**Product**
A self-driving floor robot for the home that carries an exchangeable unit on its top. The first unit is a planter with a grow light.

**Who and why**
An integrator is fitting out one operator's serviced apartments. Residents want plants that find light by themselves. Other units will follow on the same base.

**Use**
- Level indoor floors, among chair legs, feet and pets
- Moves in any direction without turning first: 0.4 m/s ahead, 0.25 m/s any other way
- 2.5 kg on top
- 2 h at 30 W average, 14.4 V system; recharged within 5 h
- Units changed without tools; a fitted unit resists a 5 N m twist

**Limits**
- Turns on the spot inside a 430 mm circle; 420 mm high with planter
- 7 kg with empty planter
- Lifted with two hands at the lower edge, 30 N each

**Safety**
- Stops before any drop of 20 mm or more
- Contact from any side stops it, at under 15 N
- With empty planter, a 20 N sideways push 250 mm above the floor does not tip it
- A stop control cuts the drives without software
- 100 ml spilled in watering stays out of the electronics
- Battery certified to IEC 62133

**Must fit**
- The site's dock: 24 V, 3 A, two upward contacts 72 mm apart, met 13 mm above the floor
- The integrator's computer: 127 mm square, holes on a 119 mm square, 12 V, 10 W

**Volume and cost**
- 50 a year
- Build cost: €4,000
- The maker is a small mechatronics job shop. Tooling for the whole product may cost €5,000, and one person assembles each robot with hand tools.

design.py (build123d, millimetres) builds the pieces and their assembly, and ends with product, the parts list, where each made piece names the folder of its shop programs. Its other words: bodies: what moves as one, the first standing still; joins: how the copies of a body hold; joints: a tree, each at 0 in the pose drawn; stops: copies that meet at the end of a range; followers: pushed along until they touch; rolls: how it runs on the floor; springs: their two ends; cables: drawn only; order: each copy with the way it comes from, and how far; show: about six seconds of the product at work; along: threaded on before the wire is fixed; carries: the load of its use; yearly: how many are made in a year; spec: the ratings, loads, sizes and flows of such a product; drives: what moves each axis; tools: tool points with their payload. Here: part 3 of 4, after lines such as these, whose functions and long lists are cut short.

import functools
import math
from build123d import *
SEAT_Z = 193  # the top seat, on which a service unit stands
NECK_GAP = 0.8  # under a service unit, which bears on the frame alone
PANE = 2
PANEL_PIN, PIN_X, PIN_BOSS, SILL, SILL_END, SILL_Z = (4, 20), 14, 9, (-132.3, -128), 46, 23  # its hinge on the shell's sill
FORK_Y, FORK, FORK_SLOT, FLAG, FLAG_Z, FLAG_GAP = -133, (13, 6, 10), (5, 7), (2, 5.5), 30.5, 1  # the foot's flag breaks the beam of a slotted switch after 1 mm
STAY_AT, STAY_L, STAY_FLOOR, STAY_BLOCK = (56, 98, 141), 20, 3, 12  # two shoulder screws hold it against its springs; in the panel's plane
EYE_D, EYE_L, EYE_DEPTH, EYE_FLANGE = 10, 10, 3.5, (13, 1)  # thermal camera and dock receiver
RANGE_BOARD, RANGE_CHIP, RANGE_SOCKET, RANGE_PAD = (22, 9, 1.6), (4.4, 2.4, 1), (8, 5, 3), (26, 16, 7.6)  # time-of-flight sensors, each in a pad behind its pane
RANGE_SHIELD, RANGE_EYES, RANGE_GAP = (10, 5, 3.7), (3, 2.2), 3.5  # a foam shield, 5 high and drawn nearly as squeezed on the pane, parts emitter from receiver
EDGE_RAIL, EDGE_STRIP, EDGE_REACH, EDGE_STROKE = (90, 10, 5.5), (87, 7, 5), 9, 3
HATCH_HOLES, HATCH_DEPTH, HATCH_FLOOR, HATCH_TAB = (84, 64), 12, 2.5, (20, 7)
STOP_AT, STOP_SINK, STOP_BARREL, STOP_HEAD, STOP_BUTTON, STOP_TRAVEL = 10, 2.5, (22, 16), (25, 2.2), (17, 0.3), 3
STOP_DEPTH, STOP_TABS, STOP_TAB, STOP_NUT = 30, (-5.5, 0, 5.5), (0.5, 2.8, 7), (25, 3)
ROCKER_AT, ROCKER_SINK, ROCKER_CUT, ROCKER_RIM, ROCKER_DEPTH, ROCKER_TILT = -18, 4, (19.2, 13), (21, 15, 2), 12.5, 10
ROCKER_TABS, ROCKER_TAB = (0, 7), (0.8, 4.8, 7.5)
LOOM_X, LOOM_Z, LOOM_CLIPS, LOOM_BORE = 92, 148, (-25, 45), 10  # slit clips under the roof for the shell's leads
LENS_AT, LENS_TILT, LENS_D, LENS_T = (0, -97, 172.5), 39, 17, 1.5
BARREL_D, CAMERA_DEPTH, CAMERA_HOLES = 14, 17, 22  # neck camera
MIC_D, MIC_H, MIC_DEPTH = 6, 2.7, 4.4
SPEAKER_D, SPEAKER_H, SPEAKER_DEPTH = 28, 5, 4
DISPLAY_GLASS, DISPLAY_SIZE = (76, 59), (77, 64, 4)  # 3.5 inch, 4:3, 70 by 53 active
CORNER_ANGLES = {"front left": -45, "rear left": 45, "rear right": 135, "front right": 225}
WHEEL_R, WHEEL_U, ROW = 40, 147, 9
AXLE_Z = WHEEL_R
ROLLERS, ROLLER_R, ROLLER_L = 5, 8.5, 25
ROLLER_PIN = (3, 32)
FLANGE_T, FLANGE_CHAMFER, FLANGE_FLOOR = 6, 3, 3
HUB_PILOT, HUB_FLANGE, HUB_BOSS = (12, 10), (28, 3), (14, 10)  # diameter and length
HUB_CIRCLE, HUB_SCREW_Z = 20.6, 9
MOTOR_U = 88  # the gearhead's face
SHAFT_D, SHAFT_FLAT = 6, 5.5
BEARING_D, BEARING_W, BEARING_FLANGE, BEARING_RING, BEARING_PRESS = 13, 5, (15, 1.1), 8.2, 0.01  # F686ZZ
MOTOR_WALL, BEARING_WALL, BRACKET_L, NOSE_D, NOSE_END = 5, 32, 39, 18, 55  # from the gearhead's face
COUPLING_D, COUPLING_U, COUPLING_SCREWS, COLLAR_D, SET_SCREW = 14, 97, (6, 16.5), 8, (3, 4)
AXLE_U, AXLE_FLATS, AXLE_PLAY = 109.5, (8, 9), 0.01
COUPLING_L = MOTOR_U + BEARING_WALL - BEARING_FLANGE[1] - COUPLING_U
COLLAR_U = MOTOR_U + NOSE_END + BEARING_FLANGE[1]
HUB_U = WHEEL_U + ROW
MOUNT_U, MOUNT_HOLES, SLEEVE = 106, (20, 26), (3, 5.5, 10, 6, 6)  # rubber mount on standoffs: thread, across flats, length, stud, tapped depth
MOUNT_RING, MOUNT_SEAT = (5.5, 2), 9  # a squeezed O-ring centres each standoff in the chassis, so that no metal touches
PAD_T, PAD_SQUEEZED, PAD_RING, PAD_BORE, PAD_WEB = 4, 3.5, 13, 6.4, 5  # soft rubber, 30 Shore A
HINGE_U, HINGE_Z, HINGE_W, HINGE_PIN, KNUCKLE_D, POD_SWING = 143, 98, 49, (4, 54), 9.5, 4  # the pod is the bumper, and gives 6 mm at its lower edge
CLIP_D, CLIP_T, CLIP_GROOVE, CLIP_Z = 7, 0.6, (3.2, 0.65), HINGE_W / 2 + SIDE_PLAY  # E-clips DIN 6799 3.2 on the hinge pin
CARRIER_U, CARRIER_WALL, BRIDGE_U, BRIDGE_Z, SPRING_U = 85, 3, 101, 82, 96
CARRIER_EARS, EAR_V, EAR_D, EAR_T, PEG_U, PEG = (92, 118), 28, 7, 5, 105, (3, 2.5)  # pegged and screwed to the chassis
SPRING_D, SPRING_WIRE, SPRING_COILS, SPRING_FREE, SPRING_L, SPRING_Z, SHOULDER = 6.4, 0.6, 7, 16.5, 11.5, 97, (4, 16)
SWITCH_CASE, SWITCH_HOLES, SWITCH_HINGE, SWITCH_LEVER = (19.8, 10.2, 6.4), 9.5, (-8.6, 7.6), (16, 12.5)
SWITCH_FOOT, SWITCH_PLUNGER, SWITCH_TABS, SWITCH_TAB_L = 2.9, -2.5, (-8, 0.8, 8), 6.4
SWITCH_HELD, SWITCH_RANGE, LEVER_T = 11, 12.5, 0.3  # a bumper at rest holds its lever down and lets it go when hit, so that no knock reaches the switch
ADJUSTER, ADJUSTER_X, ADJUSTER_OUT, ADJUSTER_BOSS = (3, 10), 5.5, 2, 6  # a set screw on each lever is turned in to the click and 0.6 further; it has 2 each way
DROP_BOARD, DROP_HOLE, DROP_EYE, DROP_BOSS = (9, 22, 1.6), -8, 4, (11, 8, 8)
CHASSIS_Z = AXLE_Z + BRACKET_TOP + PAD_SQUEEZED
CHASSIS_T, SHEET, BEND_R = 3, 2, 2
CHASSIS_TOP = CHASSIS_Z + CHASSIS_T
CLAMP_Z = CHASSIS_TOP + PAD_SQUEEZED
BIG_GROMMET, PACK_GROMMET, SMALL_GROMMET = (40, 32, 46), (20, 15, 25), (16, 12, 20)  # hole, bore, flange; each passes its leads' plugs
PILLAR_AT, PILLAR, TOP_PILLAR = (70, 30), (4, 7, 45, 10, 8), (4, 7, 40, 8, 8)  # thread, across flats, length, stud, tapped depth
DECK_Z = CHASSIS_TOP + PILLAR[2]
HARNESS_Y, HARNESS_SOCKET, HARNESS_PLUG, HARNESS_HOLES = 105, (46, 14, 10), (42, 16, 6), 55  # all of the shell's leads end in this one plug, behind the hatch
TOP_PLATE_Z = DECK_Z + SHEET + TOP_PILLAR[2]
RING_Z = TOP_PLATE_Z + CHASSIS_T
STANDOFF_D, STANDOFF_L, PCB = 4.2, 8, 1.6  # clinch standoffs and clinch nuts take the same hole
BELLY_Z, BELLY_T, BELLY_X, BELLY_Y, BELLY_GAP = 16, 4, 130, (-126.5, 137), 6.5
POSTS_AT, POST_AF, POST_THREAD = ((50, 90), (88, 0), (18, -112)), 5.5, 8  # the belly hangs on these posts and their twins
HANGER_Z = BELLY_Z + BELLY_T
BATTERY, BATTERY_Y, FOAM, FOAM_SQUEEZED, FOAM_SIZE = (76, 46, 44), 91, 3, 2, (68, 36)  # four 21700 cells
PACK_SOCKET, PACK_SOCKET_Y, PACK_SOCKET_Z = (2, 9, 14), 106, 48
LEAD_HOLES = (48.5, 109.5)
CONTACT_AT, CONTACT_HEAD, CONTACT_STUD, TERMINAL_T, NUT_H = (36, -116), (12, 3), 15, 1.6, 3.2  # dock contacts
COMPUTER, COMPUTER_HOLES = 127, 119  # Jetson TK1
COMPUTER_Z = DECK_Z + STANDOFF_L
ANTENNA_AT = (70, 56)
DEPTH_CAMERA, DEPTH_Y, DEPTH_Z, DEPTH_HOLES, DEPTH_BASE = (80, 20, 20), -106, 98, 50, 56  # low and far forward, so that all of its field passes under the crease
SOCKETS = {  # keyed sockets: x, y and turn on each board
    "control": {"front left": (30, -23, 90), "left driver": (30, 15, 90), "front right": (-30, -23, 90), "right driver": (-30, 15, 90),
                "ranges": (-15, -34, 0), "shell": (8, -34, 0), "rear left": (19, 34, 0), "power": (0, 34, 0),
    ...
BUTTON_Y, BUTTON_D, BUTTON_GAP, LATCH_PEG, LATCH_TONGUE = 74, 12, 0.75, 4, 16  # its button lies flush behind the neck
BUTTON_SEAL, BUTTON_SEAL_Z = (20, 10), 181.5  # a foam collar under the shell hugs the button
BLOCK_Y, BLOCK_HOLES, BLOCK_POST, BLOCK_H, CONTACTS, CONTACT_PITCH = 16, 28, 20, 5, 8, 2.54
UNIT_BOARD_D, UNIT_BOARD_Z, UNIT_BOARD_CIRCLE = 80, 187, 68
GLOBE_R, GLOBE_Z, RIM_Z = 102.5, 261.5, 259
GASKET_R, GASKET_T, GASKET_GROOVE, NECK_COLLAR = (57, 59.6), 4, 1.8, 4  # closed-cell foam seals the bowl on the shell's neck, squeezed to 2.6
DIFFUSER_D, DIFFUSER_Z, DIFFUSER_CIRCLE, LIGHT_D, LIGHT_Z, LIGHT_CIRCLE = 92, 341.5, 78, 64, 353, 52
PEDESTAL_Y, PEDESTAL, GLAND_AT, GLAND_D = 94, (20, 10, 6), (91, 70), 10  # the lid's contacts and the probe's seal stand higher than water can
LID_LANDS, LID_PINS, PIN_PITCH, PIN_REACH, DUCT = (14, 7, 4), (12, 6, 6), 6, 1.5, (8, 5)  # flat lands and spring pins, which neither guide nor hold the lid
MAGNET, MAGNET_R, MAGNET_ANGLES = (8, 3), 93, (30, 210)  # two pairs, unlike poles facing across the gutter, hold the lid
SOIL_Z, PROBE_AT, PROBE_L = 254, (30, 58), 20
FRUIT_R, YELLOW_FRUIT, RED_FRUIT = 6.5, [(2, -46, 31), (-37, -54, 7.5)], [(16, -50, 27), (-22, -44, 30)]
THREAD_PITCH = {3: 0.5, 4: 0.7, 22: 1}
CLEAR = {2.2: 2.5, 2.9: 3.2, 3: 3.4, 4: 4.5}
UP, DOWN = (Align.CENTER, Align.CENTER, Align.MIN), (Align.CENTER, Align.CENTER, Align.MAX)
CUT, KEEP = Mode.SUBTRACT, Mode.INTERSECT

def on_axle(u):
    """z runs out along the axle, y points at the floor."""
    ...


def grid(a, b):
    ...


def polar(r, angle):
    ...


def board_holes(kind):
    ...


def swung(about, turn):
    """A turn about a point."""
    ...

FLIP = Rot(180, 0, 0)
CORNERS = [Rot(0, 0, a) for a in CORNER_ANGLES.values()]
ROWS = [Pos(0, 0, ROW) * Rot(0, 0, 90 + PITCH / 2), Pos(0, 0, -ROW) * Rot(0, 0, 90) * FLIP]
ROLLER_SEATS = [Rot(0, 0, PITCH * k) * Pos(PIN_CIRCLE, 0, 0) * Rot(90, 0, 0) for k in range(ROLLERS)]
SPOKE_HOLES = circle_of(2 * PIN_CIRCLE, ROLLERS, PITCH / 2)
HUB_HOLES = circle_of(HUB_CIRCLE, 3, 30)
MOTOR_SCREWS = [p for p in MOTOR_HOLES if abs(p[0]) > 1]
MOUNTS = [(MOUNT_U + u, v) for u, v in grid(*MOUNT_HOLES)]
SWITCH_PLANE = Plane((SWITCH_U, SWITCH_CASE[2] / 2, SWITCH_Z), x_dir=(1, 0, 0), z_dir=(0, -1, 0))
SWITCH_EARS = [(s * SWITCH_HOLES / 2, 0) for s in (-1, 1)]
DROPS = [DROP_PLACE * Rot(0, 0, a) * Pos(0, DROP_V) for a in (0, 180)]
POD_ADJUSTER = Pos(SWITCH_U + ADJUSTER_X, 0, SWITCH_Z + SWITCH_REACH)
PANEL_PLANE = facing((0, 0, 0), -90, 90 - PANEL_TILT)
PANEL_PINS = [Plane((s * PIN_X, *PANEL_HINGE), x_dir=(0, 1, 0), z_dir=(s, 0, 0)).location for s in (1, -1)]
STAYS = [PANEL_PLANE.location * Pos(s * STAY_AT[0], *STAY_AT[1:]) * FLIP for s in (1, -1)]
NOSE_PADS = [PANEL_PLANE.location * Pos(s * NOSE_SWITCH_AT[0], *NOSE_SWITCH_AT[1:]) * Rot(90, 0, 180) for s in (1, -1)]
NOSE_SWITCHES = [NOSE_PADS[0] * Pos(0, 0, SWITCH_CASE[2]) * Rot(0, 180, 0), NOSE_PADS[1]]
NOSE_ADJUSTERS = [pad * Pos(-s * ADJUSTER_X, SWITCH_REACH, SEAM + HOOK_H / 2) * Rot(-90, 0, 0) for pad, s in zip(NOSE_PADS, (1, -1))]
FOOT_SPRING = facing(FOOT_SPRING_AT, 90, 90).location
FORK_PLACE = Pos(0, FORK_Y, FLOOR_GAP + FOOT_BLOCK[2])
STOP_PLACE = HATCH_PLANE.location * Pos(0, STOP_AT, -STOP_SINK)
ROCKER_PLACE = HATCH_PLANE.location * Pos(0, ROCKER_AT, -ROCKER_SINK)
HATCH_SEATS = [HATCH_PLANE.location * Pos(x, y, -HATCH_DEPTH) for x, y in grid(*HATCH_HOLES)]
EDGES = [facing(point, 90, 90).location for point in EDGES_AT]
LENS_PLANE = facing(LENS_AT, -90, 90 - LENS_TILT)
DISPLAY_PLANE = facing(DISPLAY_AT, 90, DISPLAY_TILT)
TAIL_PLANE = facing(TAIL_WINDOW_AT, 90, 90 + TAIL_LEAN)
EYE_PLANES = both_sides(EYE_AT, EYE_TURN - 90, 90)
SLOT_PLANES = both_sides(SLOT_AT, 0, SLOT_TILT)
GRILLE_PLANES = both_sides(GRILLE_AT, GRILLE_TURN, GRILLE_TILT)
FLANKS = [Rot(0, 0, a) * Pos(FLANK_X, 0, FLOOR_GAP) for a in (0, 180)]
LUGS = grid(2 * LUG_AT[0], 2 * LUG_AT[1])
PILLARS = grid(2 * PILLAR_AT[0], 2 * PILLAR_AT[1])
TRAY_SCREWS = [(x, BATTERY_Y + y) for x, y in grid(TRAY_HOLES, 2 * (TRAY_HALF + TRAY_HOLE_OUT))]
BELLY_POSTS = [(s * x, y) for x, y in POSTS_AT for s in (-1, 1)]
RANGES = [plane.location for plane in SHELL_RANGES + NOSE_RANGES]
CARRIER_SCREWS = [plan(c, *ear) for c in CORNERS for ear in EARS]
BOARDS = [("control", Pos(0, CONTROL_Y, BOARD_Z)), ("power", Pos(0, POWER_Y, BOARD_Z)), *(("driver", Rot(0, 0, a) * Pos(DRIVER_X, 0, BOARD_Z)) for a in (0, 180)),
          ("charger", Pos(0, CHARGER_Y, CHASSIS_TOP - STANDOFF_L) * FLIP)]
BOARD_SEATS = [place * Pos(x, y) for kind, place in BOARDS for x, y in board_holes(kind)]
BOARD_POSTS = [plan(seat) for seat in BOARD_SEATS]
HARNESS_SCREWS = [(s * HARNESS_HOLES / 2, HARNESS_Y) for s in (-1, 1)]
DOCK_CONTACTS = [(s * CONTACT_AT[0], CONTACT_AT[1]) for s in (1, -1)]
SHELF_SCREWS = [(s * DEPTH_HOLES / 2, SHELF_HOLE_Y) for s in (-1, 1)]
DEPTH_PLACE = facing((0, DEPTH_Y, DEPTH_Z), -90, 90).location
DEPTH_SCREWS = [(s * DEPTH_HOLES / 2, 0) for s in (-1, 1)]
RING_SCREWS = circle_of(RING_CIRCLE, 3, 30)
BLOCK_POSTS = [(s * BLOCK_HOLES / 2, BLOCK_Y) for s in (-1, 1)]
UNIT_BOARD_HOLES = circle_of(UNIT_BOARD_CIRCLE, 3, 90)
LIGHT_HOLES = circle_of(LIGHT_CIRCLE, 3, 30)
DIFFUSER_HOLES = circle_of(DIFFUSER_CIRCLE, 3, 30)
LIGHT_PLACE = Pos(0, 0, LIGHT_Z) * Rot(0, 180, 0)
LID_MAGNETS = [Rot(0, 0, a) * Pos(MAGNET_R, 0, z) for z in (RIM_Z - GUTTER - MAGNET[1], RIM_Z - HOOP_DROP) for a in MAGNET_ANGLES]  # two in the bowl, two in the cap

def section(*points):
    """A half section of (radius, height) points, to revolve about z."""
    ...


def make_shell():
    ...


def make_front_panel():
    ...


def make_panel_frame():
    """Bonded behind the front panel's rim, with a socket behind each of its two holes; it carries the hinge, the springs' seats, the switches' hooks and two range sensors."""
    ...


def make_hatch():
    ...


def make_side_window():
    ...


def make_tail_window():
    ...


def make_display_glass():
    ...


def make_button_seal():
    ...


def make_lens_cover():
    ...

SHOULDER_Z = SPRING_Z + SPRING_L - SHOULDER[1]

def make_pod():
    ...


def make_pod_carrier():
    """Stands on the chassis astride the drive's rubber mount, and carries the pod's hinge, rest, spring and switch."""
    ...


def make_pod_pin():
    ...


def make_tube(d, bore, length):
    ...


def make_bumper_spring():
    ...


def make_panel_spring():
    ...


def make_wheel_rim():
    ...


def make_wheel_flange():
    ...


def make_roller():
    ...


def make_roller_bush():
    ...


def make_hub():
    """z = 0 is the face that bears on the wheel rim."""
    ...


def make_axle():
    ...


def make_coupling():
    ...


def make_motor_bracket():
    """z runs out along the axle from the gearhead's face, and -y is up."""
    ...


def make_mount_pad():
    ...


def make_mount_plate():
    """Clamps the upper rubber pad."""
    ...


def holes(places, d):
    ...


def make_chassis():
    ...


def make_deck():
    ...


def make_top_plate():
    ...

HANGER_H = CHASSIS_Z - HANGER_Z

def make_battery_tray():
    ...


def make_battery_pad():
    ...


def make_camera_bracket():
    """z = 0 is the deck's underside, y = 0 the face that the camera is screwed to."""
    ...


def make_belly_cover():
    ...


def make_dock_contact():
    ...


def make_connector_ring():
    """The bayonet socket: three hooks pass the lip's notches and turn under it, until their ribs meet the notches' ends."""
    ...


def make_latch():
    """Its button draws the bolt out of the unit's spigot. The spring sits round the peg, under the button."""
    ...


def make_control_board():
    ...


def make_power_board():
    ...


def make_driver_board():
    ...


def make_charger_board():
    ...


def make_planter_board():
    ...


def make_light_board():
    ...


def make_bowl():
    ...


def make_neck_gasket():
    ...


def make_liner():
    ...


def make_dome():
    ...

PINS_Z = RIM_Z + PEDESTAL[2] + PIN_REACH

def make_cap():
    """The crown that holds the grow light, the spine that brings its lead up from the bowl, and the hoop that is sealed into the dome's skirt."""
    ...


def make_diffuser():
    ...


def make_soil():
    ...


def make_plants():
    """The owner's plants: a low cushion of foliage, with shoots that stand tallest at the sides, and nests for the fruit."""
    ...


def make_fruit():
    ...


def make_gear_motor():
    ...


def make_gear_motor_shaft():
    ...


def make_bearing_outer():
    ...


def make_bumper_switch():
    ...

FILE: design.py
def make_bumper_switch_lever():
    (reach, lift), middle = SWITCH_LEVER, SWITCH_CASE[2] / 2
    tip, foot = (SWITCH_PLUNGER - SWITCH_HINGE[0]) * math.tan(math.radians(lift)) + SWITCH_HINGE[1] - 0.1, SWITCH_CASE[1] - SWITCH_FOOT - 1
    with BuildPart() as lever:
        with Locations(Pos(*SWITCH_HINGE, middle) * Rot(0, 0, lift)):
            Cylinder(0.6, 3.6)
            Box(reach, LEVER_T, 3.6, align=(Align.MIN, Align.CENTER, Align.CENTER))
        with Locations(Pos(SWITCH_PLUNGER, (tip + foot) / 2, middle) * Rot(90, 0, 0)):
            Cylinder(1, tip - foot)  # plunger
    return lever.part


def make_bumper_switch_terminals():
    with BuildPart() as tabs:
        with Locations(*[(x, -SWITCH_FOOT - SWITCH_TAB_L, SWITCH_CASE[2] / 2) for x in SWITCH_TABS]):
            Box(0.5, SWITCH_TAB_L, 3.2, align=(Align.CENTER, Align.MIN, Align.CENTER))
            with Locations(Pos(0, 2.2, 0) * Rot(0, 90, 0)):
                Cylinder(0.8, 2, mode=CUT)
    return tabs.part


def make_drop_sensor():
    with BuildPart() as sensor:
        Box(*DROP_BOARD, align=UP)
        with Locations((0, DROP_EYE)):
            Box(7, 13.6, 7, align=DOWN)
            with Locations((0, 0, DROP_BOARD[2])):
                Box(4.5, 8, 6, align=UP)  # socket
            with Locations((0, 3.5, -6), (0, -3.5, -6)):
                Sphere(2)
        with Locations((0, DROP_HOLE)):
            Hole(CLEAR[2.2] / 2)
    return sensor.part


def make_range_sensor():
    with BuildPart() as sensor:
        Box(*RANGE_BOARD, align=DOWN)
        Box(*RANGE_CHIP, align=UP)
        with Locations((0, 0, -RANGE_BOARD[2])):
            Box(*RANGE_SOCKET, align=DOWN)
    return sensor.part


def make_range_shield():
    pitch, d = RANGE_EYES
    with BuildPart() as shield:
        Box(*RANGE_SHIELD, align=UP)
        Box(*RANGE_CHIP, align=UP, mode=CUT)
        with GridLocations(pitch, 0, 2, 1):
            Hole(d / 2)
    return shield.part


def make_foot_sensor():
    """The beam crosses the slot along x, at y = 0."""
    with BuildPart() as fork:
        Box(*FORK, align=UP)
        with Locations((0, 0, FORK[2])):
            Box(FORK_SLOT[0], FORK[1], FORK_SLOT[1], align=DOWN, mode=CUT)
        chamfer(fork.edges().filter_by(Axis.Y).group_by(Axis.Z)[-1], 0.5)
    return fork.part


BATTERY_Z = HANGER_Z + SHEET + FOAM_SQUEEZED


def make_battery():
    with BuildPart() as pack:
        Box(*BATTERY, align=UP)
        fillet(pack.edges().filter_by(Axis.X), 5)
        with Locations((BATTERY[0] / 2, PACK_SOCKET_Y - BATTERY_Y, PACK_SOCKET_Z - BATTERY_Z)):
            Box(*PACK_SOCKET, align=(Align.MIN, Align.CENTER, Align.CENTER))  # keyed four-way socket: plus, minus and both ends of the thermistor
    return pack.part


def make_computer():
    with BuildPart() as board:
        with BuildSketch():
            RectangleRounded(COMPUTER, COMPUTER, 3)
            add(holes(grid(COMPUTER_HOLES, COMPUTER_HOLES), 3.2), mode=CUT)
        extrude(amount=PCB)
        add(computer_cooler())
    return board.part


COMPUTER_PORTS = {"supply": (-46, 9, 11), "network": (-28, 16, 13.5), "depth camera": (-8, 14, 7), "neck camera": (10, 14, 7), "audio": (28, 8, 12), "serial": (45, 14, 9)}  # x, width, height
COMPUTER_HEADER = (-54, -10)
COOLER_Y = -BLOCK_Y


def make_computer_ports():
    with BuildPart() as ports:
        for x, wide, high in COMPUTER_PORTS.values():
            with Locations((x, COMPUTER / 2 + 1, PCB)):
                Box(wide, 16, high, align=(Align.CENTER, Align.MAX, Align.MIN))
                with Locations((0, 0, high / 2)):
                    Box(wide - 2, 4, high - 2, mode=CUT)
        with Locations((*COMPUTER_HEADER, PCB)):
            Box(6, 50, 6, align=UP)  # expansion header
        with Locations((42, 18, PCB)):
            Box(30, 27, 4, align=UP)  # wireless card
    return ports.part


def computer_cooler():
    with BuildPart() as cooler:
        with Locations((0, COOLER_Y, PCB)):
            Box(46, 46, 9, align=UP)
            with Locations((0, 0, 3)):
                with GridLocations(4.4, 0, 10, 1):
                    Box(2.8, 46, 6, align=UP, mode=CUT)
        with BuildSketch(Plane.XY.offset(PCB + 9)):
            with Locations((0, COOLER_Y)):
                RectangleRounded(40, 40, 4)
                Circle(19, mode=CUT)
                Circle(9)
                with PolarLocations(13, 7):
                    Rectangle(11, 1.2, rotation=30)
        extrude(amount=10)
    return cooler.part


def make_depth_camera():
    """z = 0 is its back."""
    with BuildPart() as camera:
        with BuildSketch():
            RectangleRounded(*DEPTH_CAMERA[:2], 3)
        extrude(amount=DEPTH_CAMERA[2])
        with Locations(*[(s * DEPTH_BASE / 2, 0, DEPTH_CAMERA[2]) for s in (-1, 1)]):
            Hole(4, 1)  # infrared camera, projector
        with Locations(*DEPTH_SCREWS):
            Hole(1.5, 6)
    return camera.part


def make_neck_camera():
    with BuildPart() as camera:
        with BuildSketch():
            RectangleRounded(CAMERA_HOLES + 6, 17, 2)
            with GridLocations(CAMERA_HOLES, 0, 2, 1):
                Circle(CLEAR[2.2] / 2, mode=CUT)
        extrude(amount=-PCB)
        Cylinder(BARREL_D / 2, CAMERA_DEPTH - LENS_T - 1, align=UP)
        Box(10, 4, PCB + 3, align=DOWN)  # socket
    return camera.part

def make_eye():
    with BuildPart() as eye:
        Cylinder(EYE_D / 2, EYE_L, align=DOWN)
        chamfer(eye.edges().group_by(Axis.Z)[-1], 1.8)
        with Locations((0, 0, -EYE_L)):
            Cylinder(EYE_FLANGE[0] / 2, EYE_FLANGE[1], align=UP)
        Hole(1.3, 0.2)  # lens
    return eye.part


def make_display():
    with BuildPart() as display:
        Box(*DISPLAY_SIZE, align=DOWN)
        Box(24, 6, DISPLAY_SIZE[2] + 3, align=DOWN)  # socket
    return display.part


def make_speaker():
    r = SPEAKER_D / 2
    with BuildPart() as speaker:
        revolve(section((0, -1), (4.5, -2), (r - 2, -0.6), (r - 2, 0), (r, 0), (r, -1.1), (r - 2.3, -1.1), (r - 3, -3.1), (6.75, -3.1), (6.75, -SPEAKER_H), (0, -SPEAKER_H)), Axis.Z)
    return speaker.part


def make_microphone():
    with BuildPart() as capsule:
        Cylinder(MIC_D / 2, MIC_H, align=DOWN)
        fillet(capsule.edges(), 0.2)
    return capsule.part


def make_antenna():
    with BuildPart() as antenna:
        Cylinder(4, 30, align=UP)
        fillet(antenna.edges().group_by(Axis.Z)[-1], 3)
        Cylinder(1.5, 4, align=DOWN)  # M3
    return antenna.part


BLOCK_Z = TOP_PLATE_Z + BLOCK_POST


def make_contact_block():
    with BuildPart() as block:
        with BuildSketch():
            SlotCenterToCenter(BLOCK_HOLES, 7)
            with GridLocations(BLOCK_HOLES, 0, 2, 1):
                Circle(1.6, mode=CUT)
        extrude(amount=PCB)
        Box(6, CONTACTS * CONTACT_PITCH + 2, BLOCK_H, align=UP)
        with GridLocations(0, CONTACT_PITCH, 1, CONTACTS):
            Cylinder(0.5, UNIT_BOARD_Z - BLOCK_Z, align=UP)  # spring pins, pressed in by 1
    return block.part


def make_edge_rail():
    with BuildPart() as rail:
        Box(*EDGE_RAIL, align=UP)
        with Locations((0, 0, EDGE_REACH - EDGE_STRIP[2] - EDGE_STROKE)):
            Box(EDGE_STRIP[0] + 0.2, EDGE_STRIP[1] + 0.2, EDGE_RAIL[2], align=UP, mode=CUT)
    return rail.part


def make_edge_strip():
    with BuildPart() as strip:
        with Locations((0, 0, EDGE_REACH)):
            Box(*EDGE_STRIP, align=DOWN)
        fillet(strip.faces().sort_by(Axis.Z)[-1].edges(), 2)
    return strip.part


def make_stop_switch():
    (barrel, thread_l), (head, high) = STOP_BARREL, STOP_HEAD
    with BuildPart() as body:
        Cylinder(head / 2, high, align=UP)
        chamfer(body.edges().group_by(Axis.Z)[-1], 0.8)
        Cylinder(barrel / 2, thread_l, align=DOWN)
        Cylinder(barrel / 2 - 1, STOP_DEPTH, align=DOWN)
        with Locations(*[(x, 0, -STOP_DEPTH) for x in STOP_TABS]):
            Box(*STOP_TAB, align=DOWN)
            with Locations(Pos(0, 0, 2 - STOP_TAB[2]) * Rot(0, 90, 0)):
                Cylinder(0.6, 1, mode=CUT)
        with Locations((0, 0, high)):
            Hole(STOP_BUTTON[0] / 2 + 0.1, STOP_TRAVEL + 2.6)
    return body.part


def make_stop_button():
    with BuildPart() as button:
        with Locations((0, 0, STOP_HEAD[1] + STOP_BUTTON[1])):
            Cylinder(STOP_BUTTON[0] / 2, STOP_BUTTON[1] + 2.5, align=DOWN)
        fillet(button.edges().group_by(Axis.Z)[-1], 0.25)
    return button.part


def make_stop_nut():
    """z = 0 is the front of the panel."""
    with BuildPart() as nut:
        with BuildSketch(Plane.XY.offset(-SHEET)):
            add(hexagon(STOP_NUT[0]))
            Circle(STOP_BARREL[0] / 2 + 0.04, mode=CUT)
        extrude(amount=-STOP_NUT[1])
    return nut.part


HARNESS_Z = DECK_Z + SHEET + HARNESS_SOCKET[2] / 2


def make_harness_socket():
    """y = 0 is its middle, and the plug goes in from +y."""
    with BuildPart() as socket:
        with BuildSketch():
            SlotCenterToCenter(HARNESS_HOLES, 8)
            with GridLocations(HARNESS_HOLES, 0, 2, 1):
                Circle(CLEAR[3] / 2, mode=CUT)
        extrude(amount=SHEET)
        Box(*HARNESS_SOCKET, align=UP)
        with Locations((0, 0, HARNESS_SOCKET[2] / 2)):
            Box(HARNESS_PLUG[0] + 0.2, HARNESS_PLUG[1], HARNESS_PLUG[2] + 0.2, align=(Align.CENTER, Align.MIN, Align.CENTER), mode=CUT)
            Box(4.2, HARNESS_PLUG[1], HARNESS_PLUG[2] / 2 + 1.1, align=(Align.CENTER, Align.MIN, Align.MIN), mode=CUT)  # keyway
    return socket.part


def make_harness_plug():
    with BuildPart() as plug:
        Box(*HARNESS_PLUG, align=(Align.CENTER, Align.MIN, Align.CENTER))
        Box(4, HARNESS_PLUG[1], HARNESS_PLUG[2] / 2 + 1, align=(Align.CENTER, Align.MIN, Align.MIN))  # key
    return plug.part


def make_main_switch():
    length, width = ROCKER_CUT
    with BuildPart() as housing:
        Box(*ROCKER_RIM, align=UP)
        fillet(housing.edges().filter_by(Axis.Z), 1)
        chamfer(housing.faces().sort_by(Axis.Z)[-1].edges(), 0.5)
        Box(length - 0.3, width - 0.3, ROCKER_DEPTH, align=DOWN)
        with BuildSketch(Plane.XZ):
            Polygon((length / 2 - 0.2, -0.8), (length / 2 + 0.55, -2.9), (length / 2 - 0.2, -0.65 * ROCKER_DEPTH), align=None)  # snap wedges
            mirror(about=Plane.YZ)
        extrude(amount=0.22 * width, both=True)
        with Locations((0, 0, -4.6)):
            Box(length - 2.3, width - 1.7, 10, align=UP, mode=CUT)
        with Locations(Pos(0, 0, ROCKER_RIM[2] / 2) * Rot(90, 0, 0)):
            Cylinder(0.65, width - 0.8, mode=CUT)
        with Locations(*[(x, 0, -ROCKER_DEPTH) for x in ROCKER_TABS]):
            Box(*ROCKER_TAB, align=DOWN)
            with Locations(Pos(0, 0, -0.6 * ROCKER_TAB[2]) * Rot(0, 90, 0)):
                Cylinder(ROCKER_TAB[1] / 7, 2, mode=CUT)
    return housing.part


def make_main_switch_rocker():
    r, slope, top = ROCKER_CUT[0] / 2 - 1.3, math.tan(math.radians(ROCKER_TILT)), ROCKER_RIM[2] / 2 + 0.3
    with BuildPart() as level:
        with BuildSketch(Plane.XZ):
            Circle(r)
            Polygon((0, top), (r, top + r * slope), (r, -2), (-r, -2), (-r, top + r * slope), align=None, mode=KEEP)
        extrude(amount=ROCKER_CUT[1] / 2 - 1, both=True)
        Cylinder(0.6, ROCKER_CUT[1] - 0.9, rotation=(90, 0, 0))
        with BuildSketch(Plane(Pos(0.55 * r, 0, top + 0.55 * r * slope) * Rot(0, -ROCKER_TILT, 0))):
            Rectangle(0.4 * r, 0.6)
        extrude(amount=-0.2, mode=CUT)
        with BuildSketch(Plane(Pos(-0.55 * r, 0, top + 0.55 * r * slope) * Rot(0, ROCKER_TILT, 0))):
            Circle(0.2 * r)
            Circle(0.2 * r - 0.5, mode=CUT)
        extrude(amount=-0.2, mode=CUT)
    with BuildPart() as rocker:
        with Locations(Pos(0, 0, ROCKER_RIM[2] / 2) * Rot(0, -ROCKER_TILT, 0)):
            add(level.part)
    return rocker.part


def make_lid_socket():
    with BuildPart() as lands:
        Box(*LID_LANDS, align=DOWN)
        with BuildSketch():
            with GridLocations(PIN_PITCH, 0, 2, 1):
                Circle(2.6)
                Circle(2.3, mode=CUT)
        extrude(amount=-0.2, mode=CUT)
    return lands.part


def make_lid_plug():
    with BuildPart() as pins:
        Box(*LID_PINS, align=UP)
        with GridLocations(PIN_PITCH, 0, 2, 1):
            Cylinder(0.75, PIN_REACH, align=DOWN)  # spring pins, pressed in by 1.5
        fillet(pins.edges().group_by(Axis.Z)[0], 0.4)
    return pins.part


def make_lid_magnet():
    with BuildPart() as disc:
        Cylinder(MAGNET[0] / 2, MAGNET[1], align=UP)
    return disc.part


def make_probe_seal():
    """z = 0 is the pedestal's top."""
    r = GLAND_D / 2
    with BuildPart() as seal:
        revolve(section((1, -6), (r - 0.5, -6), (r, -5.5), (r, 0), (r + 1, 0), (r + 1, 1), (1, 2)), Axis.Z)
    return seal.part


def make_probe():
    with BuildPart() as probe:
        Box(10, PCB, PROBE_L, align=DOWN)
        Box(10, 5, 9, align=UP)
    return probe.part


def make_ring_terminal():
    with BuildPart() as lug:
        with BuildSketch():
            Circle(4)
            Rectangle(8, 4, align=(Align.MIN, Align.CENTER))
            Circle(2.15, mode=CUT)
        extrude(amount=TERMINAL_T)
        with Locations(Pos(7, 0, 2.1) * Rot(0, 90, 0)):
            Cylinder(2.1, 7, align=UP)
    return lug.part


def make_grommet(hole, bore, flange):
    """z = 0 is the top of the plate; the tapered lip snaps through the hole."""
    r, low = hole / 2, -CHASSIS_T - 2.5
    with BuildPart() as grommet:
        revolve(section((bore / 2, low), (r - 0.5, low), (r + 0.7, -CHASSIS_T), (r, -CHASSIS_T), (r, 0), (flange / 2, 0), (flange / 2, 2), (bore / 2, 2)), Axis.Z)
        fillet(grommet.edges().group_by(Axis.Z)[0] + grommet.edges().group_by(Axis.Z)[-1], 0.5)
    return grommet.part


# ================================================================ standard fasteners
def hexagon(across, turn=0):
    with BuildSketch() as outline:
        RegularPolygon(across / 2, 6, major_radius=False, rotation=turn)
    return outline.sketch


@functools.cache
def make_button_screw(d, length):
    head, high, key = {3: (5.7, 1.65, 2), 4: (7.6, 2.2, 2.5)}[d]
    with BuildPart() as screw:
        with BuildSketch(Plane.XZ):
            with BuildLine():
                Polyline((0.4 * head / 2 + 0.2, high), (0, high), (0, -length), (0.38 * d, -length), (d / 2, 0.12 * d - length), (d / 2, 0), (head / 2, 0), (head / 2, 0.15 * high))
                RadiusArc((head / 2, 0.15 * high), (0.4 * head / 2 + 0.2, high), -0.55 * head)
            make_face()
        revolve(axis=Axis.Z)
        extrude(Pos(0, 0, high) * hexagon(key), -0.6 * high, mode=CUT)
    return screw.part


def make_cap_screw(d, length):
    with BuildPart() as screw:
        revolve(section((0, -length), (0.38 * d, -length), (d / 2, 0.12 * d - length), (d / 2, 0), (2.75, 0), (2.75, d - 0.3), (2.5, d), (0, d)), Axis.Z)
        extrude(Pos(0, 0, d) * hexagon(2.5), -1.65, mode=CUT)
    return screw.part


@functools.cache
def make_tapping_screw(d, length):
    head, high = 1.9 * d, 0.83 * d
    with BuildPart() as screw:
        revolve(section((0, -length), (0.1 * d, -length), (d / 2, 0.8 * d - length), (d / 2, 0), (head / 2, 0), (head / 2, 0.58 * high), (0.33 * head, high), (0, high)), Axis.Z)
        with Locations(Pos(0, 0, high), Pos(0, 0, high) * Rot(0, 0, 90)):
            Box(0.5 * head, 0.2 * d, high, mode=CUT)
    return screw.part


def make_set_screw(d, length):
    with BuildPart() as screw:
        revolve(section((0, -length), (0.38 * d, -length), (d / 2, 0.12 * d - length), (d / 2, 0), (0, 0)), Axis.Z)
        extrude(hexagon(d / 2), -0.4 * length, mode=CUT)
    return screw.part


def make_shoulder_screw(length):
    r = SHOULDER[0] / 2
    with BuildPart() as screw:
        revolve(section((0, -5), (1.2, -5), (1.5, -4.7), (1.5, 0), (r, 0), (r, length), (3.5, length), (3.5, length + 3), (0, length + 3)), Axis.Z)
        extrude(Pos(0, 0, length + 3) * hexagon(2), -1.5, mode=CUT)
    return screw.part


def make_nut(locking=False):
    with BuildPart() as nut:
        extrude(hexagon(7), NUT_H)
        if locking:
            Cylinder(3.3, 5, align=UP)
        Hole(2)
    return nut.part


def make_clinch_nut():
    with BuildPart() as nut:
        Cylinder(3.15, 1.5, align=UP)
        Cylinder(STANDOFF_D / 2, 0.9, align=DOWN)
        Hole(1.5)
    return nut.part


def make_belly_post():
    with BuildPart() as post:
        Cylinder(0.59 * POST_AF, HANGER_H, align=UP)
        chamfer(post.edges().filter_by(GeomType.CIRCLE), 0.08 * POST_AF)
        extrude(hexagon(POST_AF, 30), HANGER_H, mode=KEEP)
        with Locations((0, 0, 0), (0, 0, HANGER_H - POST_THREAD)):
            Cylinder(1.5, POST_THREAD, align=UP, mode=CUT)  # M3
    return post.part


def make_stud_standoff(d, across, length, stud, deep):
    pitch = THREAD_PITCH[d]
    with BuildPart() as standoff:
        Cylinder(0.59 * across, length, align=UP)
        chamfer(standoff.edges().filter_by(GeomType.CIRCLE), 0.08 * across)
        extrude(hexagon(across, 30), length, mode=KEEP)
        root = d / 2 - 0.65 * pitch
        revolve(section((0, 0), (root, 0), (root, -1.5 * pitch), (d / 2, -1.5 * pitch), (d / 2, 0.6 * pitch - stud), (d / 2 - 0.6 * pitch, -stud), (0, -stud)), Axis.Z)
        with Locations((0, 0, length)):
            Hole(d / 2, deep)
    return standoff.part


def make_o_ring(bore, cord):
    with BuildPart() as ring:
        Torus((bore + cord) / 2, cord / 2)
    return ring.part


def make_insert(d, length):
    with BuildPart() as insert:
        Cylinder((d + 1) / 2, length, align=DOWN)
        Hole(d / 2)
    return insert.part


def make_clip():
    with BuildPart() as clip:
        with BuildSketch():
            Circle(CLIP_D / 2)
            Circle(CLIP_GROOVE[0] / 2, mode=CUT)
            Rectangle(CLIP_D, 2.7, align=(Align.MIN, Align.CENTER), mode=CUT)
        extrude(amount=CLIP_T)
    return clip.part


def make_pin(d, length):
    with BuildPart() as pin:
        Cylinder(d / 2, length, align=UP)
        chamfer(pin.edges().filter_by(GeomType.CIRCLE), d / 10)
    return pin.part


# ================================================================ assembly
def up(places, z):
    return [Pos(x, y, z) for x, y in places]


def down(places, z):
    """Screws that go in from below."""
    return [Pos(x, y, z) * FLIP for x, y in places]


def each(outer, inner):
    return [a * b for a in outer for b in inner]


def cornered(*places):
    return each(CORNERS, places)


def grub(u):
    return on_axle(u) * Pos(0, SHAFT_FLAT - SHAFT_D / 2 + SET_SCREW[1], 0) * Rot(-90, 0, 0)


WHEELS = cornered(on_axle(WHEEL_U))
SEATS = each(each(WHEELS, ROWS), ROLLER_SEATS)
BEARINGS = cornered(on_axle(COUPLING_U + COUPLING_L), on_axle(COLLAR_U) * FLIP)
HINGES = cornered(Pos(HINGE_U, 0, HINGE_Z) * Rot(90, 0, 0))
PLANTER_SCREWS = down(UNIT_BOARD_HOLES, UNIT_BOARD_Z)
CAMERA_PLACE = LENS_PLANE.offset(-CAMERA_DEPTH).location
TERMINALS = [Pos(x, y, HANGER_Z + NUT_H) * Rot(0, 0, 90) for x, y in DOCK_CONTACTS]
SWITCHES = cornered(SWITCH_PLANE.location) + NOSE_SWITCHES
HELD = swung((*SWITCH_HINGE, 0), Rot(0, 0, -SWITCH_HELD))
ADJUSTERS = cornered(POD_ADJUSTER) + NOSE_ADJUSTERS
CLINCH_NUTS = down(SHELF_SCREWS, DECK_Z - SHEET) + down([ANTENNA_AT, *HARNESS_SCREWS], DECK_Z)
BATTERY_PADS = [Pos(0, BATTERY_Y, BATTERY_Z + BATTERY[2] / 2) * Rot(90 * k, 0, 0) * Pos(0, 0, (BATTERY[2 - k % 2] - FOAM + FOAM_SQUEEZED) / 2) for k in range(4)]

if __name__ == "__main__":
    m3x6, m3x8, m4x10, m4x12 = (make_button_screw(*size) for size in ((3, 6), (3, 8), (4, 10), (4, 12)))
    wheel_screw, small_screw, switch_screw = (make_tapping_screw(*size) for size in ((2.9, 9.5), (2.2, 6.5), (2.2, 13)))
    motor, motor_shaft, motor_screw, bracket = make_gear_motor(), make_gear_motor_shaft(), make_cap_screw(3, 8), make_motor_bracket()
    outer_ring, inner_ring = make_bearing_outer(), make_tube(BEARING_RING, SHAFT_D, BEARING_W)
    coupling, axle, hub, set_screw = make_coupling(), make_axle(), make_hub(), make_set_screw(*SET_SCREW)
    rim, flange, roller, bush, roller_pin = make_wheel_rim(), make_wheel_flange(), make_roller(), make_roller_bush(), make_pin(*ROLLER_PIN)
    pad, sleeve, mount_ring, mount_plate = make_mount_pad(), make_stud_standoff(*SLEEVE), make_o_ring(*MOUNT_RING), make_mount_plate()
    carrier, pod, hinge_pin, clip = make_pod_carrier(), make_pod(), make_pod_pin(), make_clip()
    spring, spring_screw, long_insert, short_insert = make_bumper_spring(), make_shoulder_screw(SHOULDER[1]), make_insert(3, 6), make_insert(3, 4)
    panel_spring, stay, panel_pin = make_panel_spring(), make_shoulder_screw(STAY_L), make_pin(*PANEL_PIN)
    switch, lever, switch_tabs, adjuster = make_bumper_switch(), make_bumper_switch_lever(), make_bumper_switch_terminals(), make_set_screw(*ADJUSTER)
    drop_sensor, range_sensor, range_shield = make_drop_sensor(), make_range_sensor(), make_range_shield()
    pillar, top_pillar, edge_rail, edge_strip = make_stud_standoff(*PILLAR), make_stud_standoff(*TOP_PILLAR), make_edge_rail(), make_edge_strip()
    nut, lock_nut, foam = make_nut(), make_nut(True), make_battery_pad()
    standoff, block_post = (make_tube(STANDOFF_D, 3, length) for length in (STANDOFF_L, BLOCK_POST))
    clinch_nut, belly_post, magnet = make_clinch_nut(), make_belly_post(), make_lid_magnet()
    driver, contact, terminal = make_driver_board(), make_dock_contact(), make_ring_terminal()
    window, speaker, microphone, eye, shell_insert = make_side_window(), make_speaker(), make_microphone(), make_eye(), make_insert(4, 8)
    assembly = Compound(children=[
        Pos(0, 0, CHASSIS_Z) * make_chassis(),  # Chassis-1
        Pos(0, 0, CHASSIS_TOP) * make_grommet(*BIG_GROMMET),  # Centre grommet-1
        Pos(*LEAD_HOLES, CHASSIS_TOP) * make_grommet(*PACK_GROMMET),  # Battery grommet-1
        Pos(0, BLOCK_Y, RING_Z) * make_grommet(*SMALL_GROMMET),  # Grommet-1
        *[place * standoff for place in each(BOARD_SEATS, [Pos(0, 0, -STANDOFF_L)]) + up(grid(COMPUTER_HOLES, COMPUTER_HOLES), DECK_Z)],  # Standoff
        *[place * bracket for place in cornered(on_axle(MOTOR_U))],  # Motor bracket
        *[place * motor for place in cornered(on_axle(MOTOR_U))],  # Gear motor
        *[place * motor_shaft for place in cornered(on_axle(MOTOR_U))],  # Motor shaft
        *[place * motor_screw for place in each(cornered(on_axle(MOTOR_U)), up(MOTOR_SCREWS, MOTOR_WALL))],  # Motor screw
        *[place * outer_ring for place in BEARINGS],  # Bearing outer ring
        *[place * inner_ring for place in BEARINGS],  # Bearing inner ring
        *[place * coupling for place in cornered(on_axle(COUPLING_U))],  # Coupling
        *[place * set_screw for place in cornered(*(grub(COUPLING_U + z) for z in COUPLING_SCREWS))],  # Coupling screw
        *[place * axle for place in cornered(on_axle(AXLE_U))],  # Axle
        *[place * hub for place in cornered(on_axle(HUB_U))],  # Hub
        *[place * set_screw for place in cornered(grub(HUB_U + HUB_SCREW_Z))],  # Hub set screw
        *[place * wheel_screw for place in each(cornered(on_axle(HUB_U)), up(HUB_HOLES, HUB_FLANGE[1]))],  # Hub screw
        *[place * rim for place in WHEELS],  # Wheel rim
        *[place * flange for place in each(WHEELS, ROWS)],  # Wheel flange
        *[place * wheel_screw for place in each(each(WHEELS, ROWS), up(SPOKE_HOLES, FLANGE_FLOOR))],  # Flange screw
        *[place * roller for place in SEATS],  # Roller
        *[place * bush for place in SEATS],  # Roller bush
        *[place * Pos(0, 0, -ROLLER_PIN[1] / 2) * roller_pin for place in SEATS],  # Roller pin
        *[place * pad for place in cornered(Pos(MOUNT_U, 0, CHASSIS_Z - PAD_SQUEEZED / 2), Pos(MOUNT_U, 0, CHASSIS_TOP + PAD_SQUEEZED / 2))],  # Mount pad
        *[place * sleeve for place in cornered(*up(MOUNTS, CLAMP_Z - SLEEVE[2]))],  # Mount sleeve
        *[place * mount_ring for place in cornered(*up(MOUNTS, CHASSIS_Z + CHASSIS_T / 2))],  # Mount ring
        *[place * mount_plate for place in cornered(Pos(MOUNT_U, 0, CLAMP_Z))],  # Mount plate
        *[place * m3x6 for place in cornered(*up(MOUNTS, CLAMP_Z + SHEET))],  # Mount screw
        *[place * carrier for place in CORNERS],  # Pod carrier
        *[place * m3x8 for place in up(CARRIER_SCREWS, CHASSIS_TOP + EAR_T)],  # Carrier screw
        *[place * pod for place in CORNERS],  # Pod
        *[place * hinge_pin for place in HINGES],  # Pod pin
        *[place * clip for place in each(HINGES, [Pos(0, 0, z) * Rot(0, 0, -90) for z in (CLIP_Z, -CLIP_Z - CLIP_T)])],  # Pod clip
        *[place * spring for place in cornered(Pos(SPRING_U, 0, SPRING_Z)) + up([(0, BUTTON_Y)], RING_Z) + [FOOT_SPRING]],  # Bumper spring
        *[place * spring_screw for place in cornered(Pos(SPRING_U, 0, SHOULDER_Z))],  # Spring screw
        *[place * long_insert for place in cornered(Pos(SPRING_U, 0, SHOULDER_Z))],  # Carrier insert
        *[place * switch for place in SWITCHES],  # Bumper switch
        *[place * HELD * lever for place in SWITCHES],  # Switch lever
        *[place * switch_tabs for place in SWITCHES],  # Switch terminals
        *[place * switch_screw for place in each(cornered(SWITCH_PLANE.location) + NOSE_PADS, up(SWITCH_EARS, SWITCH_CASE[2]))],  # Switch screw
        *[place * Pos(0, 0, ADJUSTER[1]) * adjuster for place in ADJUSTERS],  # Adjuster screw
        *[place * Pos(0, 0, ADJUSTER_OUT + ADJUSTER_BOSS) * short_insert for place in ADJUSTERS],  # Adjuster insert
        *[place * drop_sensor for place in cornered(*DROPS)],  # Drop sensor
        *[place * small_screw for place in each(cornered(*DROPS), down([(0, DROP_HOLE)], 0))],  # Drop sensor screw
        *[place * clinch_nut for place in CLINCH_NUTS],  # Clinch nut
        *[place * belly_post for place in up(BELLY_POSTS, HANGER_Z)],  # Belly post
        *[place * m3x8 for place in up(BELLY_POSTS, CHASSIS_TOP)],  # Bracket screw
        *[place * range_sensor for place in RANGES],  # Range sensor
        *[place * range_shield for place in RANGES],  # Range shield
        Pos(0, BATTERY_Y, HANGER_Z) * make_battery_tray(),  # Battery tray-1
        *[place * m3x6 for place in down(TRAY_SCREWS, CHASSIS_Z - SHEET)],  # Tray screw
        Pos(0, BATTERY_Y, BATTERY_Z) * make_battery(),  # Battery-1
        *[place * foam for place in BATTERY_PADS],  # Battery pad
        BOARDS[0][1] * make_control_board(),  # Control board-1
        BOARDS[1][1] * make_power_board(),  # Power board-1
        *[place * driver for kind, place in BOARDS if kind == "driver"],  # Driver board
        BOARDS[4][1] * make_charger_board(),  # Charger board-1
        *[place * m3x6 for place in each(BOARD_SEATS, [Pos(0, 0, PCB)])],  # Board screw
        *[place * pillar for place in up(PILLARS, CHASSIS_TOP)],  # Pillar
        *[place * top_pillar for place in up(PILLARS, DECK_Z + SHEET)],  # Top pillar
        *[place * lock_nut for place in down(PILLARS, CHASSIS_Z)],  # Pillar nut
        Pos(0, 0, DECK_Z) * make_deck(),  # Deck-1
        Pos(0, 0, COMPUTER_Z) * make_computer(),  # Computer-1
        Pos(0, 0, COMPUTER_Z) * make_computer_ports(),  # Computer ports-1
        *[place * m3x6 for place in up(grid(COMPUTER_HOLES, COMPUTER_HOLES), COMPUTER_Z + PCB)],  # Computer screw
        Pos(*ANTENNA_AT, DECK_Z + SHEET) * make_antenna(),  # Antenna-1
        Pos(0, HARNESS_Y, DECK_Z + SHEET) * make_harness_socket(),  # Harness socket-1
        Pos(0, HARNESS_Y, HARNESS_Z) * make_harness_plug(),  # Harness plug-1
        *[place * m3x6 for place in up(HARNESS_SCREWS, DECK_Z + 2 * SHEET)],  # Harness screw
        Pos(0, DEPTH_Y, DECK_Z) * make_camera_bracket(),  # Camera bracket-1
        *[place * m3x6 for place in up(SHELF_SCREWS, DECK_Z + SHEET)],  # Camera bracket screw
        DEPTH_PLACE * make_depth_camera(),  # Depth camera-1
        *[DEPTH_PLACE * place * m3x6 for place in down(DEPTH_SCREWS, -SHEET)],  # Depth camera screw
        Pos(0, 0, TOP_PLATE_Z) * make_top_plate(),  # Top plate-1
        *[place * m4x10 for place in up(PILLARS, RING_Z)],  # Top plate screw
        Pos(0, 0, RING_Z) * make_connector_ring(),  # Connector ring-1
        *[place * m4x12 for place in down(RING_SCREWS, TOP_PLATE_Z)],  # Ring screw
        Pos(0, 0, 0) * make_latch(),  # Latch-1
        *[place * block_post for place in up(BLOCK_POSTS, TOP_PLATE_Z)],  # Block standoff
        Pos(0, BLOCK_Y, BLOCK_Z) * make_contact_block(),  # Contact block-1
        *[place * m3x6 for place in up(BLOCK_POSTS, BLOCK_Z + PCB)],  # Block screw
        Pos(0, 0, 0) * make_shell(),  # Shell-1
        *[place * shell_insert for place in down(LUGS, CHASSIS_TOP)],  # Shell insert
        *[place * m4x10 for place in down(LUGS, CHASSIS_Z)],  # Shell screw
        PANEL_PLANE.location * make_front_panel(),  # Front panel-1
        Pos(0, 0, 0) * make_panel_frame(),  # Panel frame-1
        *[place * panel_pin for place in PANEL_PINS],  # Panel pin
        *[place * panel_spring for place in STAYS],  # Panel spring
        *[place * stay for place in STAYS],  # Panel screw
        *[place * short_insert for place in STAYS],  # Panel insert
        FORK_PLACE * make_foot_sensor(),  # Foot sensor-1
        Pos(0, BUTTON_Y, BUTTON_SEAL_Z - FOAM) * make_button_seal(),  # Button seal-1
        *[place * edge_rail for place in EDGES],  # Tail switch
        *[place * edge_strip for place in EDGES],  # Tail strip
        Pos(0, 0, 0) * make_hatch(),  # Hatch-1
        *[place * long_insert for place in HATCH_SEATS],  # Hatch insert
        *[place * Pos(0, 0, HATCH_FLOOR) * m3x8 for place in HATCH_SEATS],  # Hatch screw
        STOP_PLACE * make_stop_switch(),  # Stop switch-1
        STOP_PLACE * make_stop_button(),  # Stop button-1
        STOP_PLACE * make_stop_nut(),  # Stop nut-1
        *[place * window for place in FLANKS],  # Side window
        TAIL_PLANE.offset(-PANE).location * make_tail_window(),  # Tail window-1
        DISPLAY_PLANE.offset(-LENS_T).location * make_display_glass(),  # Display glass-1
        DISPLAY_PLANE.offset(-2 * LENS_T).location * make_display(),  # Display-1
        LENS_PLANE.offset(-LENS_T).location * make_lens_cover(),  # Lens cover-1
        CAMERA_PLACE * make_neck_camera(),  # Neck camera-1
        *[CAMERA_PLACE * place * small_screw for place in down([(-CAMERA_HOLES / 2, 0), (CAMERA_HOLES / 2, 0)], -PCB)],  # Neck camera screw
        EYE_PLANES[0].offset(-EYE_DEPTH).location * eye,  # Thermal camera-1
        EYE_PLANES[1].offset(-EYE_DEPTH).location * eye,  # Dock receiver-1
        *[plane.offset(-SPEAKER_DEPTH).location * speaker for plane in GRILLE_PLANES],  # Speaker
        *[plane.offset(-MIC_DEPTH).location * microphone for plane in SLOT_PLANES],  # Microphone
        Pos(0, 0, BELLY_Z) * make_belly_cover(),  # Belly cover-1
        *[place * m3x8 for place in down(BELLY_POSTS, BELLY_Z)],  # Belly screw
        ROCKER_PLACE * make_main_switch(),  # Main switch-1

        ROCKER_PLACE * make_main_switch_rocker(),  # Rocker-1
        *[place * contact for place in up(DOCK_CONTACTS, BELLY_Z)],  # Dock contact
        *[place * terminal for place in TERMINALS],  # Ring terminal
        *[place * nut for place in up(DOCK_CONTACTS, HANGER_Z)],  # Contact nut
        *[place * Pos(0, 0, TERMINAL_T) * Rot(0, 0, 30) * lock_nut for place in TERMINALS],  # Terminal nut
        Pos(0, 0, 0) * make_bowl(),  # Bowl-1
        Pos(0, 0, SEAT_Z + (GASKET_GROOVE - NECK_GAP - GASKET_T) / 2) * make_neck_gasket(),  # Neck gasket-1
        Pos(0, 0, UNIT_BOARD_Z) * make_planter_board(),  # Planter board-1
        *[place * small_screw for place in PLANTER_SCREWS],  # Planter board screw
        Pos(0, PEDESTAL_Y, RIM_Z + PEDESTAL[2]) * make_lid_socket(),  # Lid socket-1
        Pos(*polar(*GLAND_AT), RIM_Z + PEDESTAL[2]) * make_probe_seal(),  # Probe seal-1
        Pos(0, 0, 0) * make_liner(),  # Liner-1
        Pos(0, 0, 0) * make_soil(),  # Soil-1
        Pos(0, 0, SOIL_Z) * make_plants(),  # Plants-1
        *[Pos(x, y, SOIL_Z + z) * make_fruit() for x, y, z in YELLOW_FRUIT],  # Yellow fruit
        *[Pos(x, y, SOIL_Z + z) * make_fruit() for x, y, z in RED_FRUIT],  # Red fruit
        Pos(*PROBE_AT, SOIL_Z) * make_probe(),  # Moisture probe-1
        Pos(0, 0, 0) * make_dome(),  # Dome-1
        Pos(0, 0, 0) * make_cap(),  # Cap-1
        LIGHT_PLACE * make_light_board(),  # Light board-1
        *[LIGHT_PLACE * place * small_screw for place in up(LIGHT_HOLES, PCB)],  # Light board screw
        Pos(0, 0, DIFFUSER_Z) * make_diffuser(),  # Diffuser-1
        *[place * small_screw for place in down(DIFFUSER_HOLES, DIFFUSER_Z)],  # Diffuser screw
        Pos(0, PEDESTAL_Y, PINS_Z) * make_lid_plug(),  # Lid plug-1
        *[place * magnet for place in LID_MAGNETS],  # Lid magnet
    ])


# ================================================================ product
def copies(name, count, first=1):
    return [f"{name}-{n}" for n in range(first, first + count)]


def share(k, *kinds):
    """The k-th set's copies of each kind: a name, or a name and how many there are to a set."""
    counted = [(kind, 1) if isinstance(kind, str) else kind for kind in kinds]
    return [copy for name, count in counted for copy in copies(name, count, k * count + 1)]


def at(place, *point):
    return [round(c, 3) for c in (place * Pos(*point)).position]


def way(place, *direction):
    return [round(c, 6) for c in (place * Pos(*direction)).position - place.position]


def put(names, place=Location(), direction=(0, 0, 1), travel=30):
    return {"put": [names] if isinstance(names, str) else names, "from": way(place, *direction), "travel": travel}


def made(folder, material, finish, **more):
    return {"folder": folder, "material": material, "finish": finish, **more}


def unit(name, finish, grams, **more):
    return {"bought": name, "finish": finish, "grams": grams, **more}


def thread(d, start, end, male=False):
    return {"male": male, "d": d, "pitch": THREAD_PITCH[d], "from": list(start), "to": list(end)}


def stud_standoff(size, grams):
    d, across, length, stud, deep = size
    return unit(f"male-female hexagon standoff M{d} x {length} + {stud}, {across} across flats, brass", "brass", grams, material="brass",
                threads=[thread(d, (0, 0, -1.5 * THREAD_PITCH[d]), (0, 0, -stud), True), thread(d, (0, 0, length), (0, 0, length - deep))])


def lead(d, *points, finish="black rubber", bodies=("frame",)):
    """A cable along straight runs, bent to a little over three diameters at each corner. The last body holds to the end."""
    points, through = [Vector(*p) for p in points], []
    runs = [(b - a).normalized() for a, b in zip(points, points[1:])]
    for k, point in enumerate(points):
        before, after = runs[max(k - 1, 0)], runs[min(k, len(runs) - 1)]
        reach = 3.1 * d * math.tan(math.radians(before.get_angle(after)) / 2)
        for spot, heading in [(point - before * reach, before), (point + after * reach, after)][:1 + (reach > 0.01)]:
            through.append([bodies[min(k, len(bodies) - 1)], [round(c, 2) for c in spot], [round(c, 4) for c in heading]])
    return {"d": d, "finish": finish, "through": through}


def plug(board, name, z, aside=0):
    """The run from height z into a socket of a chassis board, aside along its row of pins."""
    kind, place = BOARDS[board]
    *middle, turn = SOCKETS[kind][name]
    x, y, face = at(place * Pos(*middle) * Rot(0, 0, turn), aside, 0, PCB)
    return [(x, y, z), (x, y, face)]


def port(name, z, aside=0, back=18):
    """The run from height z into a port on the computer's rear edge."""
    x, _, high = COMPUTER_PORTS[name]
    level = COMPUTER_Z + PCB + high / 2
    return [(x + aside, COMPUTER / 2 + back, z), (x + aside, COMPUTER / 2 + back, level), (x + aside, COMPUTER / 2 - 1, level)]


def header(y, z):
    return [(COMPUTER_HEADER[0], y, z), (COMPUTER_HEADER[0], y, COMPUTER_Z + PCB + 6)]


def behind(plane, depth, run):
    """The run straight out of the back of something that sits in the shell."""
    return [at(plane.location, 0, 0, -depth), at(plane.location, 0, 0, -depth - run)]


def tab(place, k, run):
    """The run straight off a microswitch's terminal."""
    return [at(place, SWITCH_TABS[k], -SWITCH_FOOT - SWITCH_TAB_L - out, SWITCH_CASE[2] / 2) for out in (0, run)]


def into_harness(x):
    """The loop behind the hatch that ends in the shell's plug."""
    end = HARNESS_Y + HARNESS_PLUG[1]
    return [(x, end + 16, LOOM_Z - 2), (x, end + 16, HARNESS_Z), (x, end, HARNESS_Z)]


def loom(side, lane, start=-48):
    """The run along the roof, through the clips on one side, to the shell's plug."""
    x, z = polar(3.4, 45 * lane)
    return [*((side * (LOOM_X + x), y, LOOM_Z + z) for y in (start, 78)), *into_harness(side * (5 + 2.1 * lane))]


def from_harness(x, run):
    return [(x, HARNESS_Y - HARNESS_SOCKET[1] / 2 - out, HARNESS_Z) for out in (0, run)]


CONTROL, POWER, LEFT, RIGHT, CHARGER = range(5)
FRUIT = copies("Yellow fruit", len(YELLOW_FRUIT)) + copies("Red fruit", len(RED_FRUIT))
ALL_DOWN, OUT, IN = (0, 0, -1), (1, 0, 0), (-1, 0, 0)
bodies, joints, stops, followers, springs, drives, joins, cables, order = {"frame": []}, [], [], [], [], [], [], [], []

for k, (corner, place) in enumerate(zip(CORNER_ANGLES, CORNERS)):
    n, wheel, pod_name = k + 1, f"{corner} wheel", f"{corner} pod"
    bodies[wheel] = share(k, "Motor shaft", "Coupling", ("Coupling screw", 2), "Axle", ("Bearing inner ring", 2), "Hub", "Hub set screw", ("Hub screw", 3),
                          "Wheel rim", ("Wheel flange", 2), ("Flange screw", 2 * ROLLERS), ("Roller pin", 2 * ROLLERS))
    bodies[pod_name] = share(k, "Pod", "Adjuster screw", "Adjuster insert", ("Drop sensor", 2), ("Drop sensor screw", 2))
    joints += [
        {"name": wheel, "type": "hinge", "on": "frame", "moves": wheel, "at": at(place, WHEEL_U, 0, AXLE_Z), "axis": way(place, *OUT)},
        {"name": pod_name, "type": "hinge", "on": "frame", "moves": pod_name, "at": at(place, HINGE_U, 0, HINGE_Z), "axis": way(place, 0, 1, 0), "range": [0, POD_SWING]}]
    drives.append({"joint": wheel, "by": share(k, "Gear motor", "Motor shaft"), "rated": 0.4, "peak": 0.9, "speed": 1200})  # peak: at the driver's limit of 2.5 A; speed: unloaded
    stops += [{"joint": pod_name, "at": 0, "between": share(k, "Pod", "Pod carrier")}, {"joint": pod_name, "at": POD_SWING, "between": [f"Pod-{n}", "Belly cover-1"]}]
    springs.append({"copy": f"Bumper spring-{n}", "from": [pod_name, at(place, SPRING_U, 0, SPRING_Z)], "to": ["frame", at(place, SPRING_U, 0, SPRING_Z + SPRING_L)]})
    joins += [[name, f"Pod pin-{n}", "snap"] for name in share(k, ("Pod clip", 2))] + [[ring, f"Motor bracket-{n}", "press"] for ring in share(k, ("Bearing outer ring", 2))]
    joins += [[*share(k, "Carrier insert", "Pod carrier"), "press"], [*share(k, "Adjuster insert", "Pod"), "press"]]  # knurled, and melted in

    # the wheel: rollers on their pins lie in the rim's grooves, under a flange on each side
    steps = [{"put": share(k, "Wheel rim")}]
    for row in (2 * k, 2 * k + 1):
        side = WHEELS[k] * ROWS[row % 2]
        for r in range(row * ROLLERS, (row + 1) * ROLLERS):
            name = f"roller {r + 1}"
            bodies[name] = share(r, "Roller", "Roller bush")
            joints.append({"name": name, "type": "hinge", "on": wheel, "moves": name, "at": at(SEATS[r], 0, 0, 0), "axis": way(SEATS[r], 0, 0, 1)})
            joins.append([*bodies[name], "overmould"])
            # the rubber is moulded round its bush, not pushed on
            steps += [{"group": name, "steps": [{"put": share(r, "Roller bush")}, put(share(r, "Roller"), SEATS[r]), put(share(r, "Roller pin"), SEATS[r], travel=35)]}, put(f"@{name}", side)]
        steps += [put(share(row, "Wheel flange"), side), put(share(row, ("Flange screw", ROLLERS)), side)]
    steps += [put(share(k, "Hub"), place, OUT), put(share(k, ("Hub screw", 3)), place, OUT)]
    order += [{"group": f"{corner} drive", "steps": [
        {"put": share(k, "Motor bracket")},
        {"put": share(2 * k, "Bearing outer ring", "Bearing inner ring"), "path": [way(place, -8, 0, 0), [0, 0, -30]]},  # drawn home by a screw through the bore
        put(share(2 * k + 1, "Bearing outer ring", "Bearing inner ring"), place, OUT),
        put(share(k, "Coupling"), direction=ALL_DOWN), put(share(k, "Axle"), place, OUT, 45), put(share(k, "Gear motor", "Motor shaft"), place, IN),
        put(share(k, ("Motor screw", 4)), place, OUT, 12), put(share(k, ("Coupling screw", 2)), direction=ALL_DOWN),
        {"group": wheel, "steps": steps}, put(f"@{wheel}", place, OUT, 40), put(share(k, "Hub set screw"), direction=ALL_DOWN, travel=12),
        put(share(k, ("Mount sleeve", 4))), put(share(2 * k, "Mount pad"))]}]

SWITCH_PARTS = ("Bumper switch", "Switch lever", "Switch terminals")
UPPER_POSTS = len(BOARD_POSTS) - len(board_holes("charger"))
for k, (name, place) in enumerate(zip([*CORNER_ANGLES, "left nose", "right nose"], SWITCHES)):
    name = f"{name} switch"
    bodies[name] = share(k, "Switch lever")
    joints.append({"name": name, "type": "hinge", "on": "frame", "moves": name, "at": at(place, *SWITCH_HINGE, SWITCH_CASE[2] / 2), "axis": way(place, *ALL_DOWN),
                   "range": [-SWITCH_HELD, SWITCH_RANGE - SWITCH_HELD]})
    followers.append({"joint": name, "between": share(k, "Switch lever", "Adjuster screw"), "toward": -1})
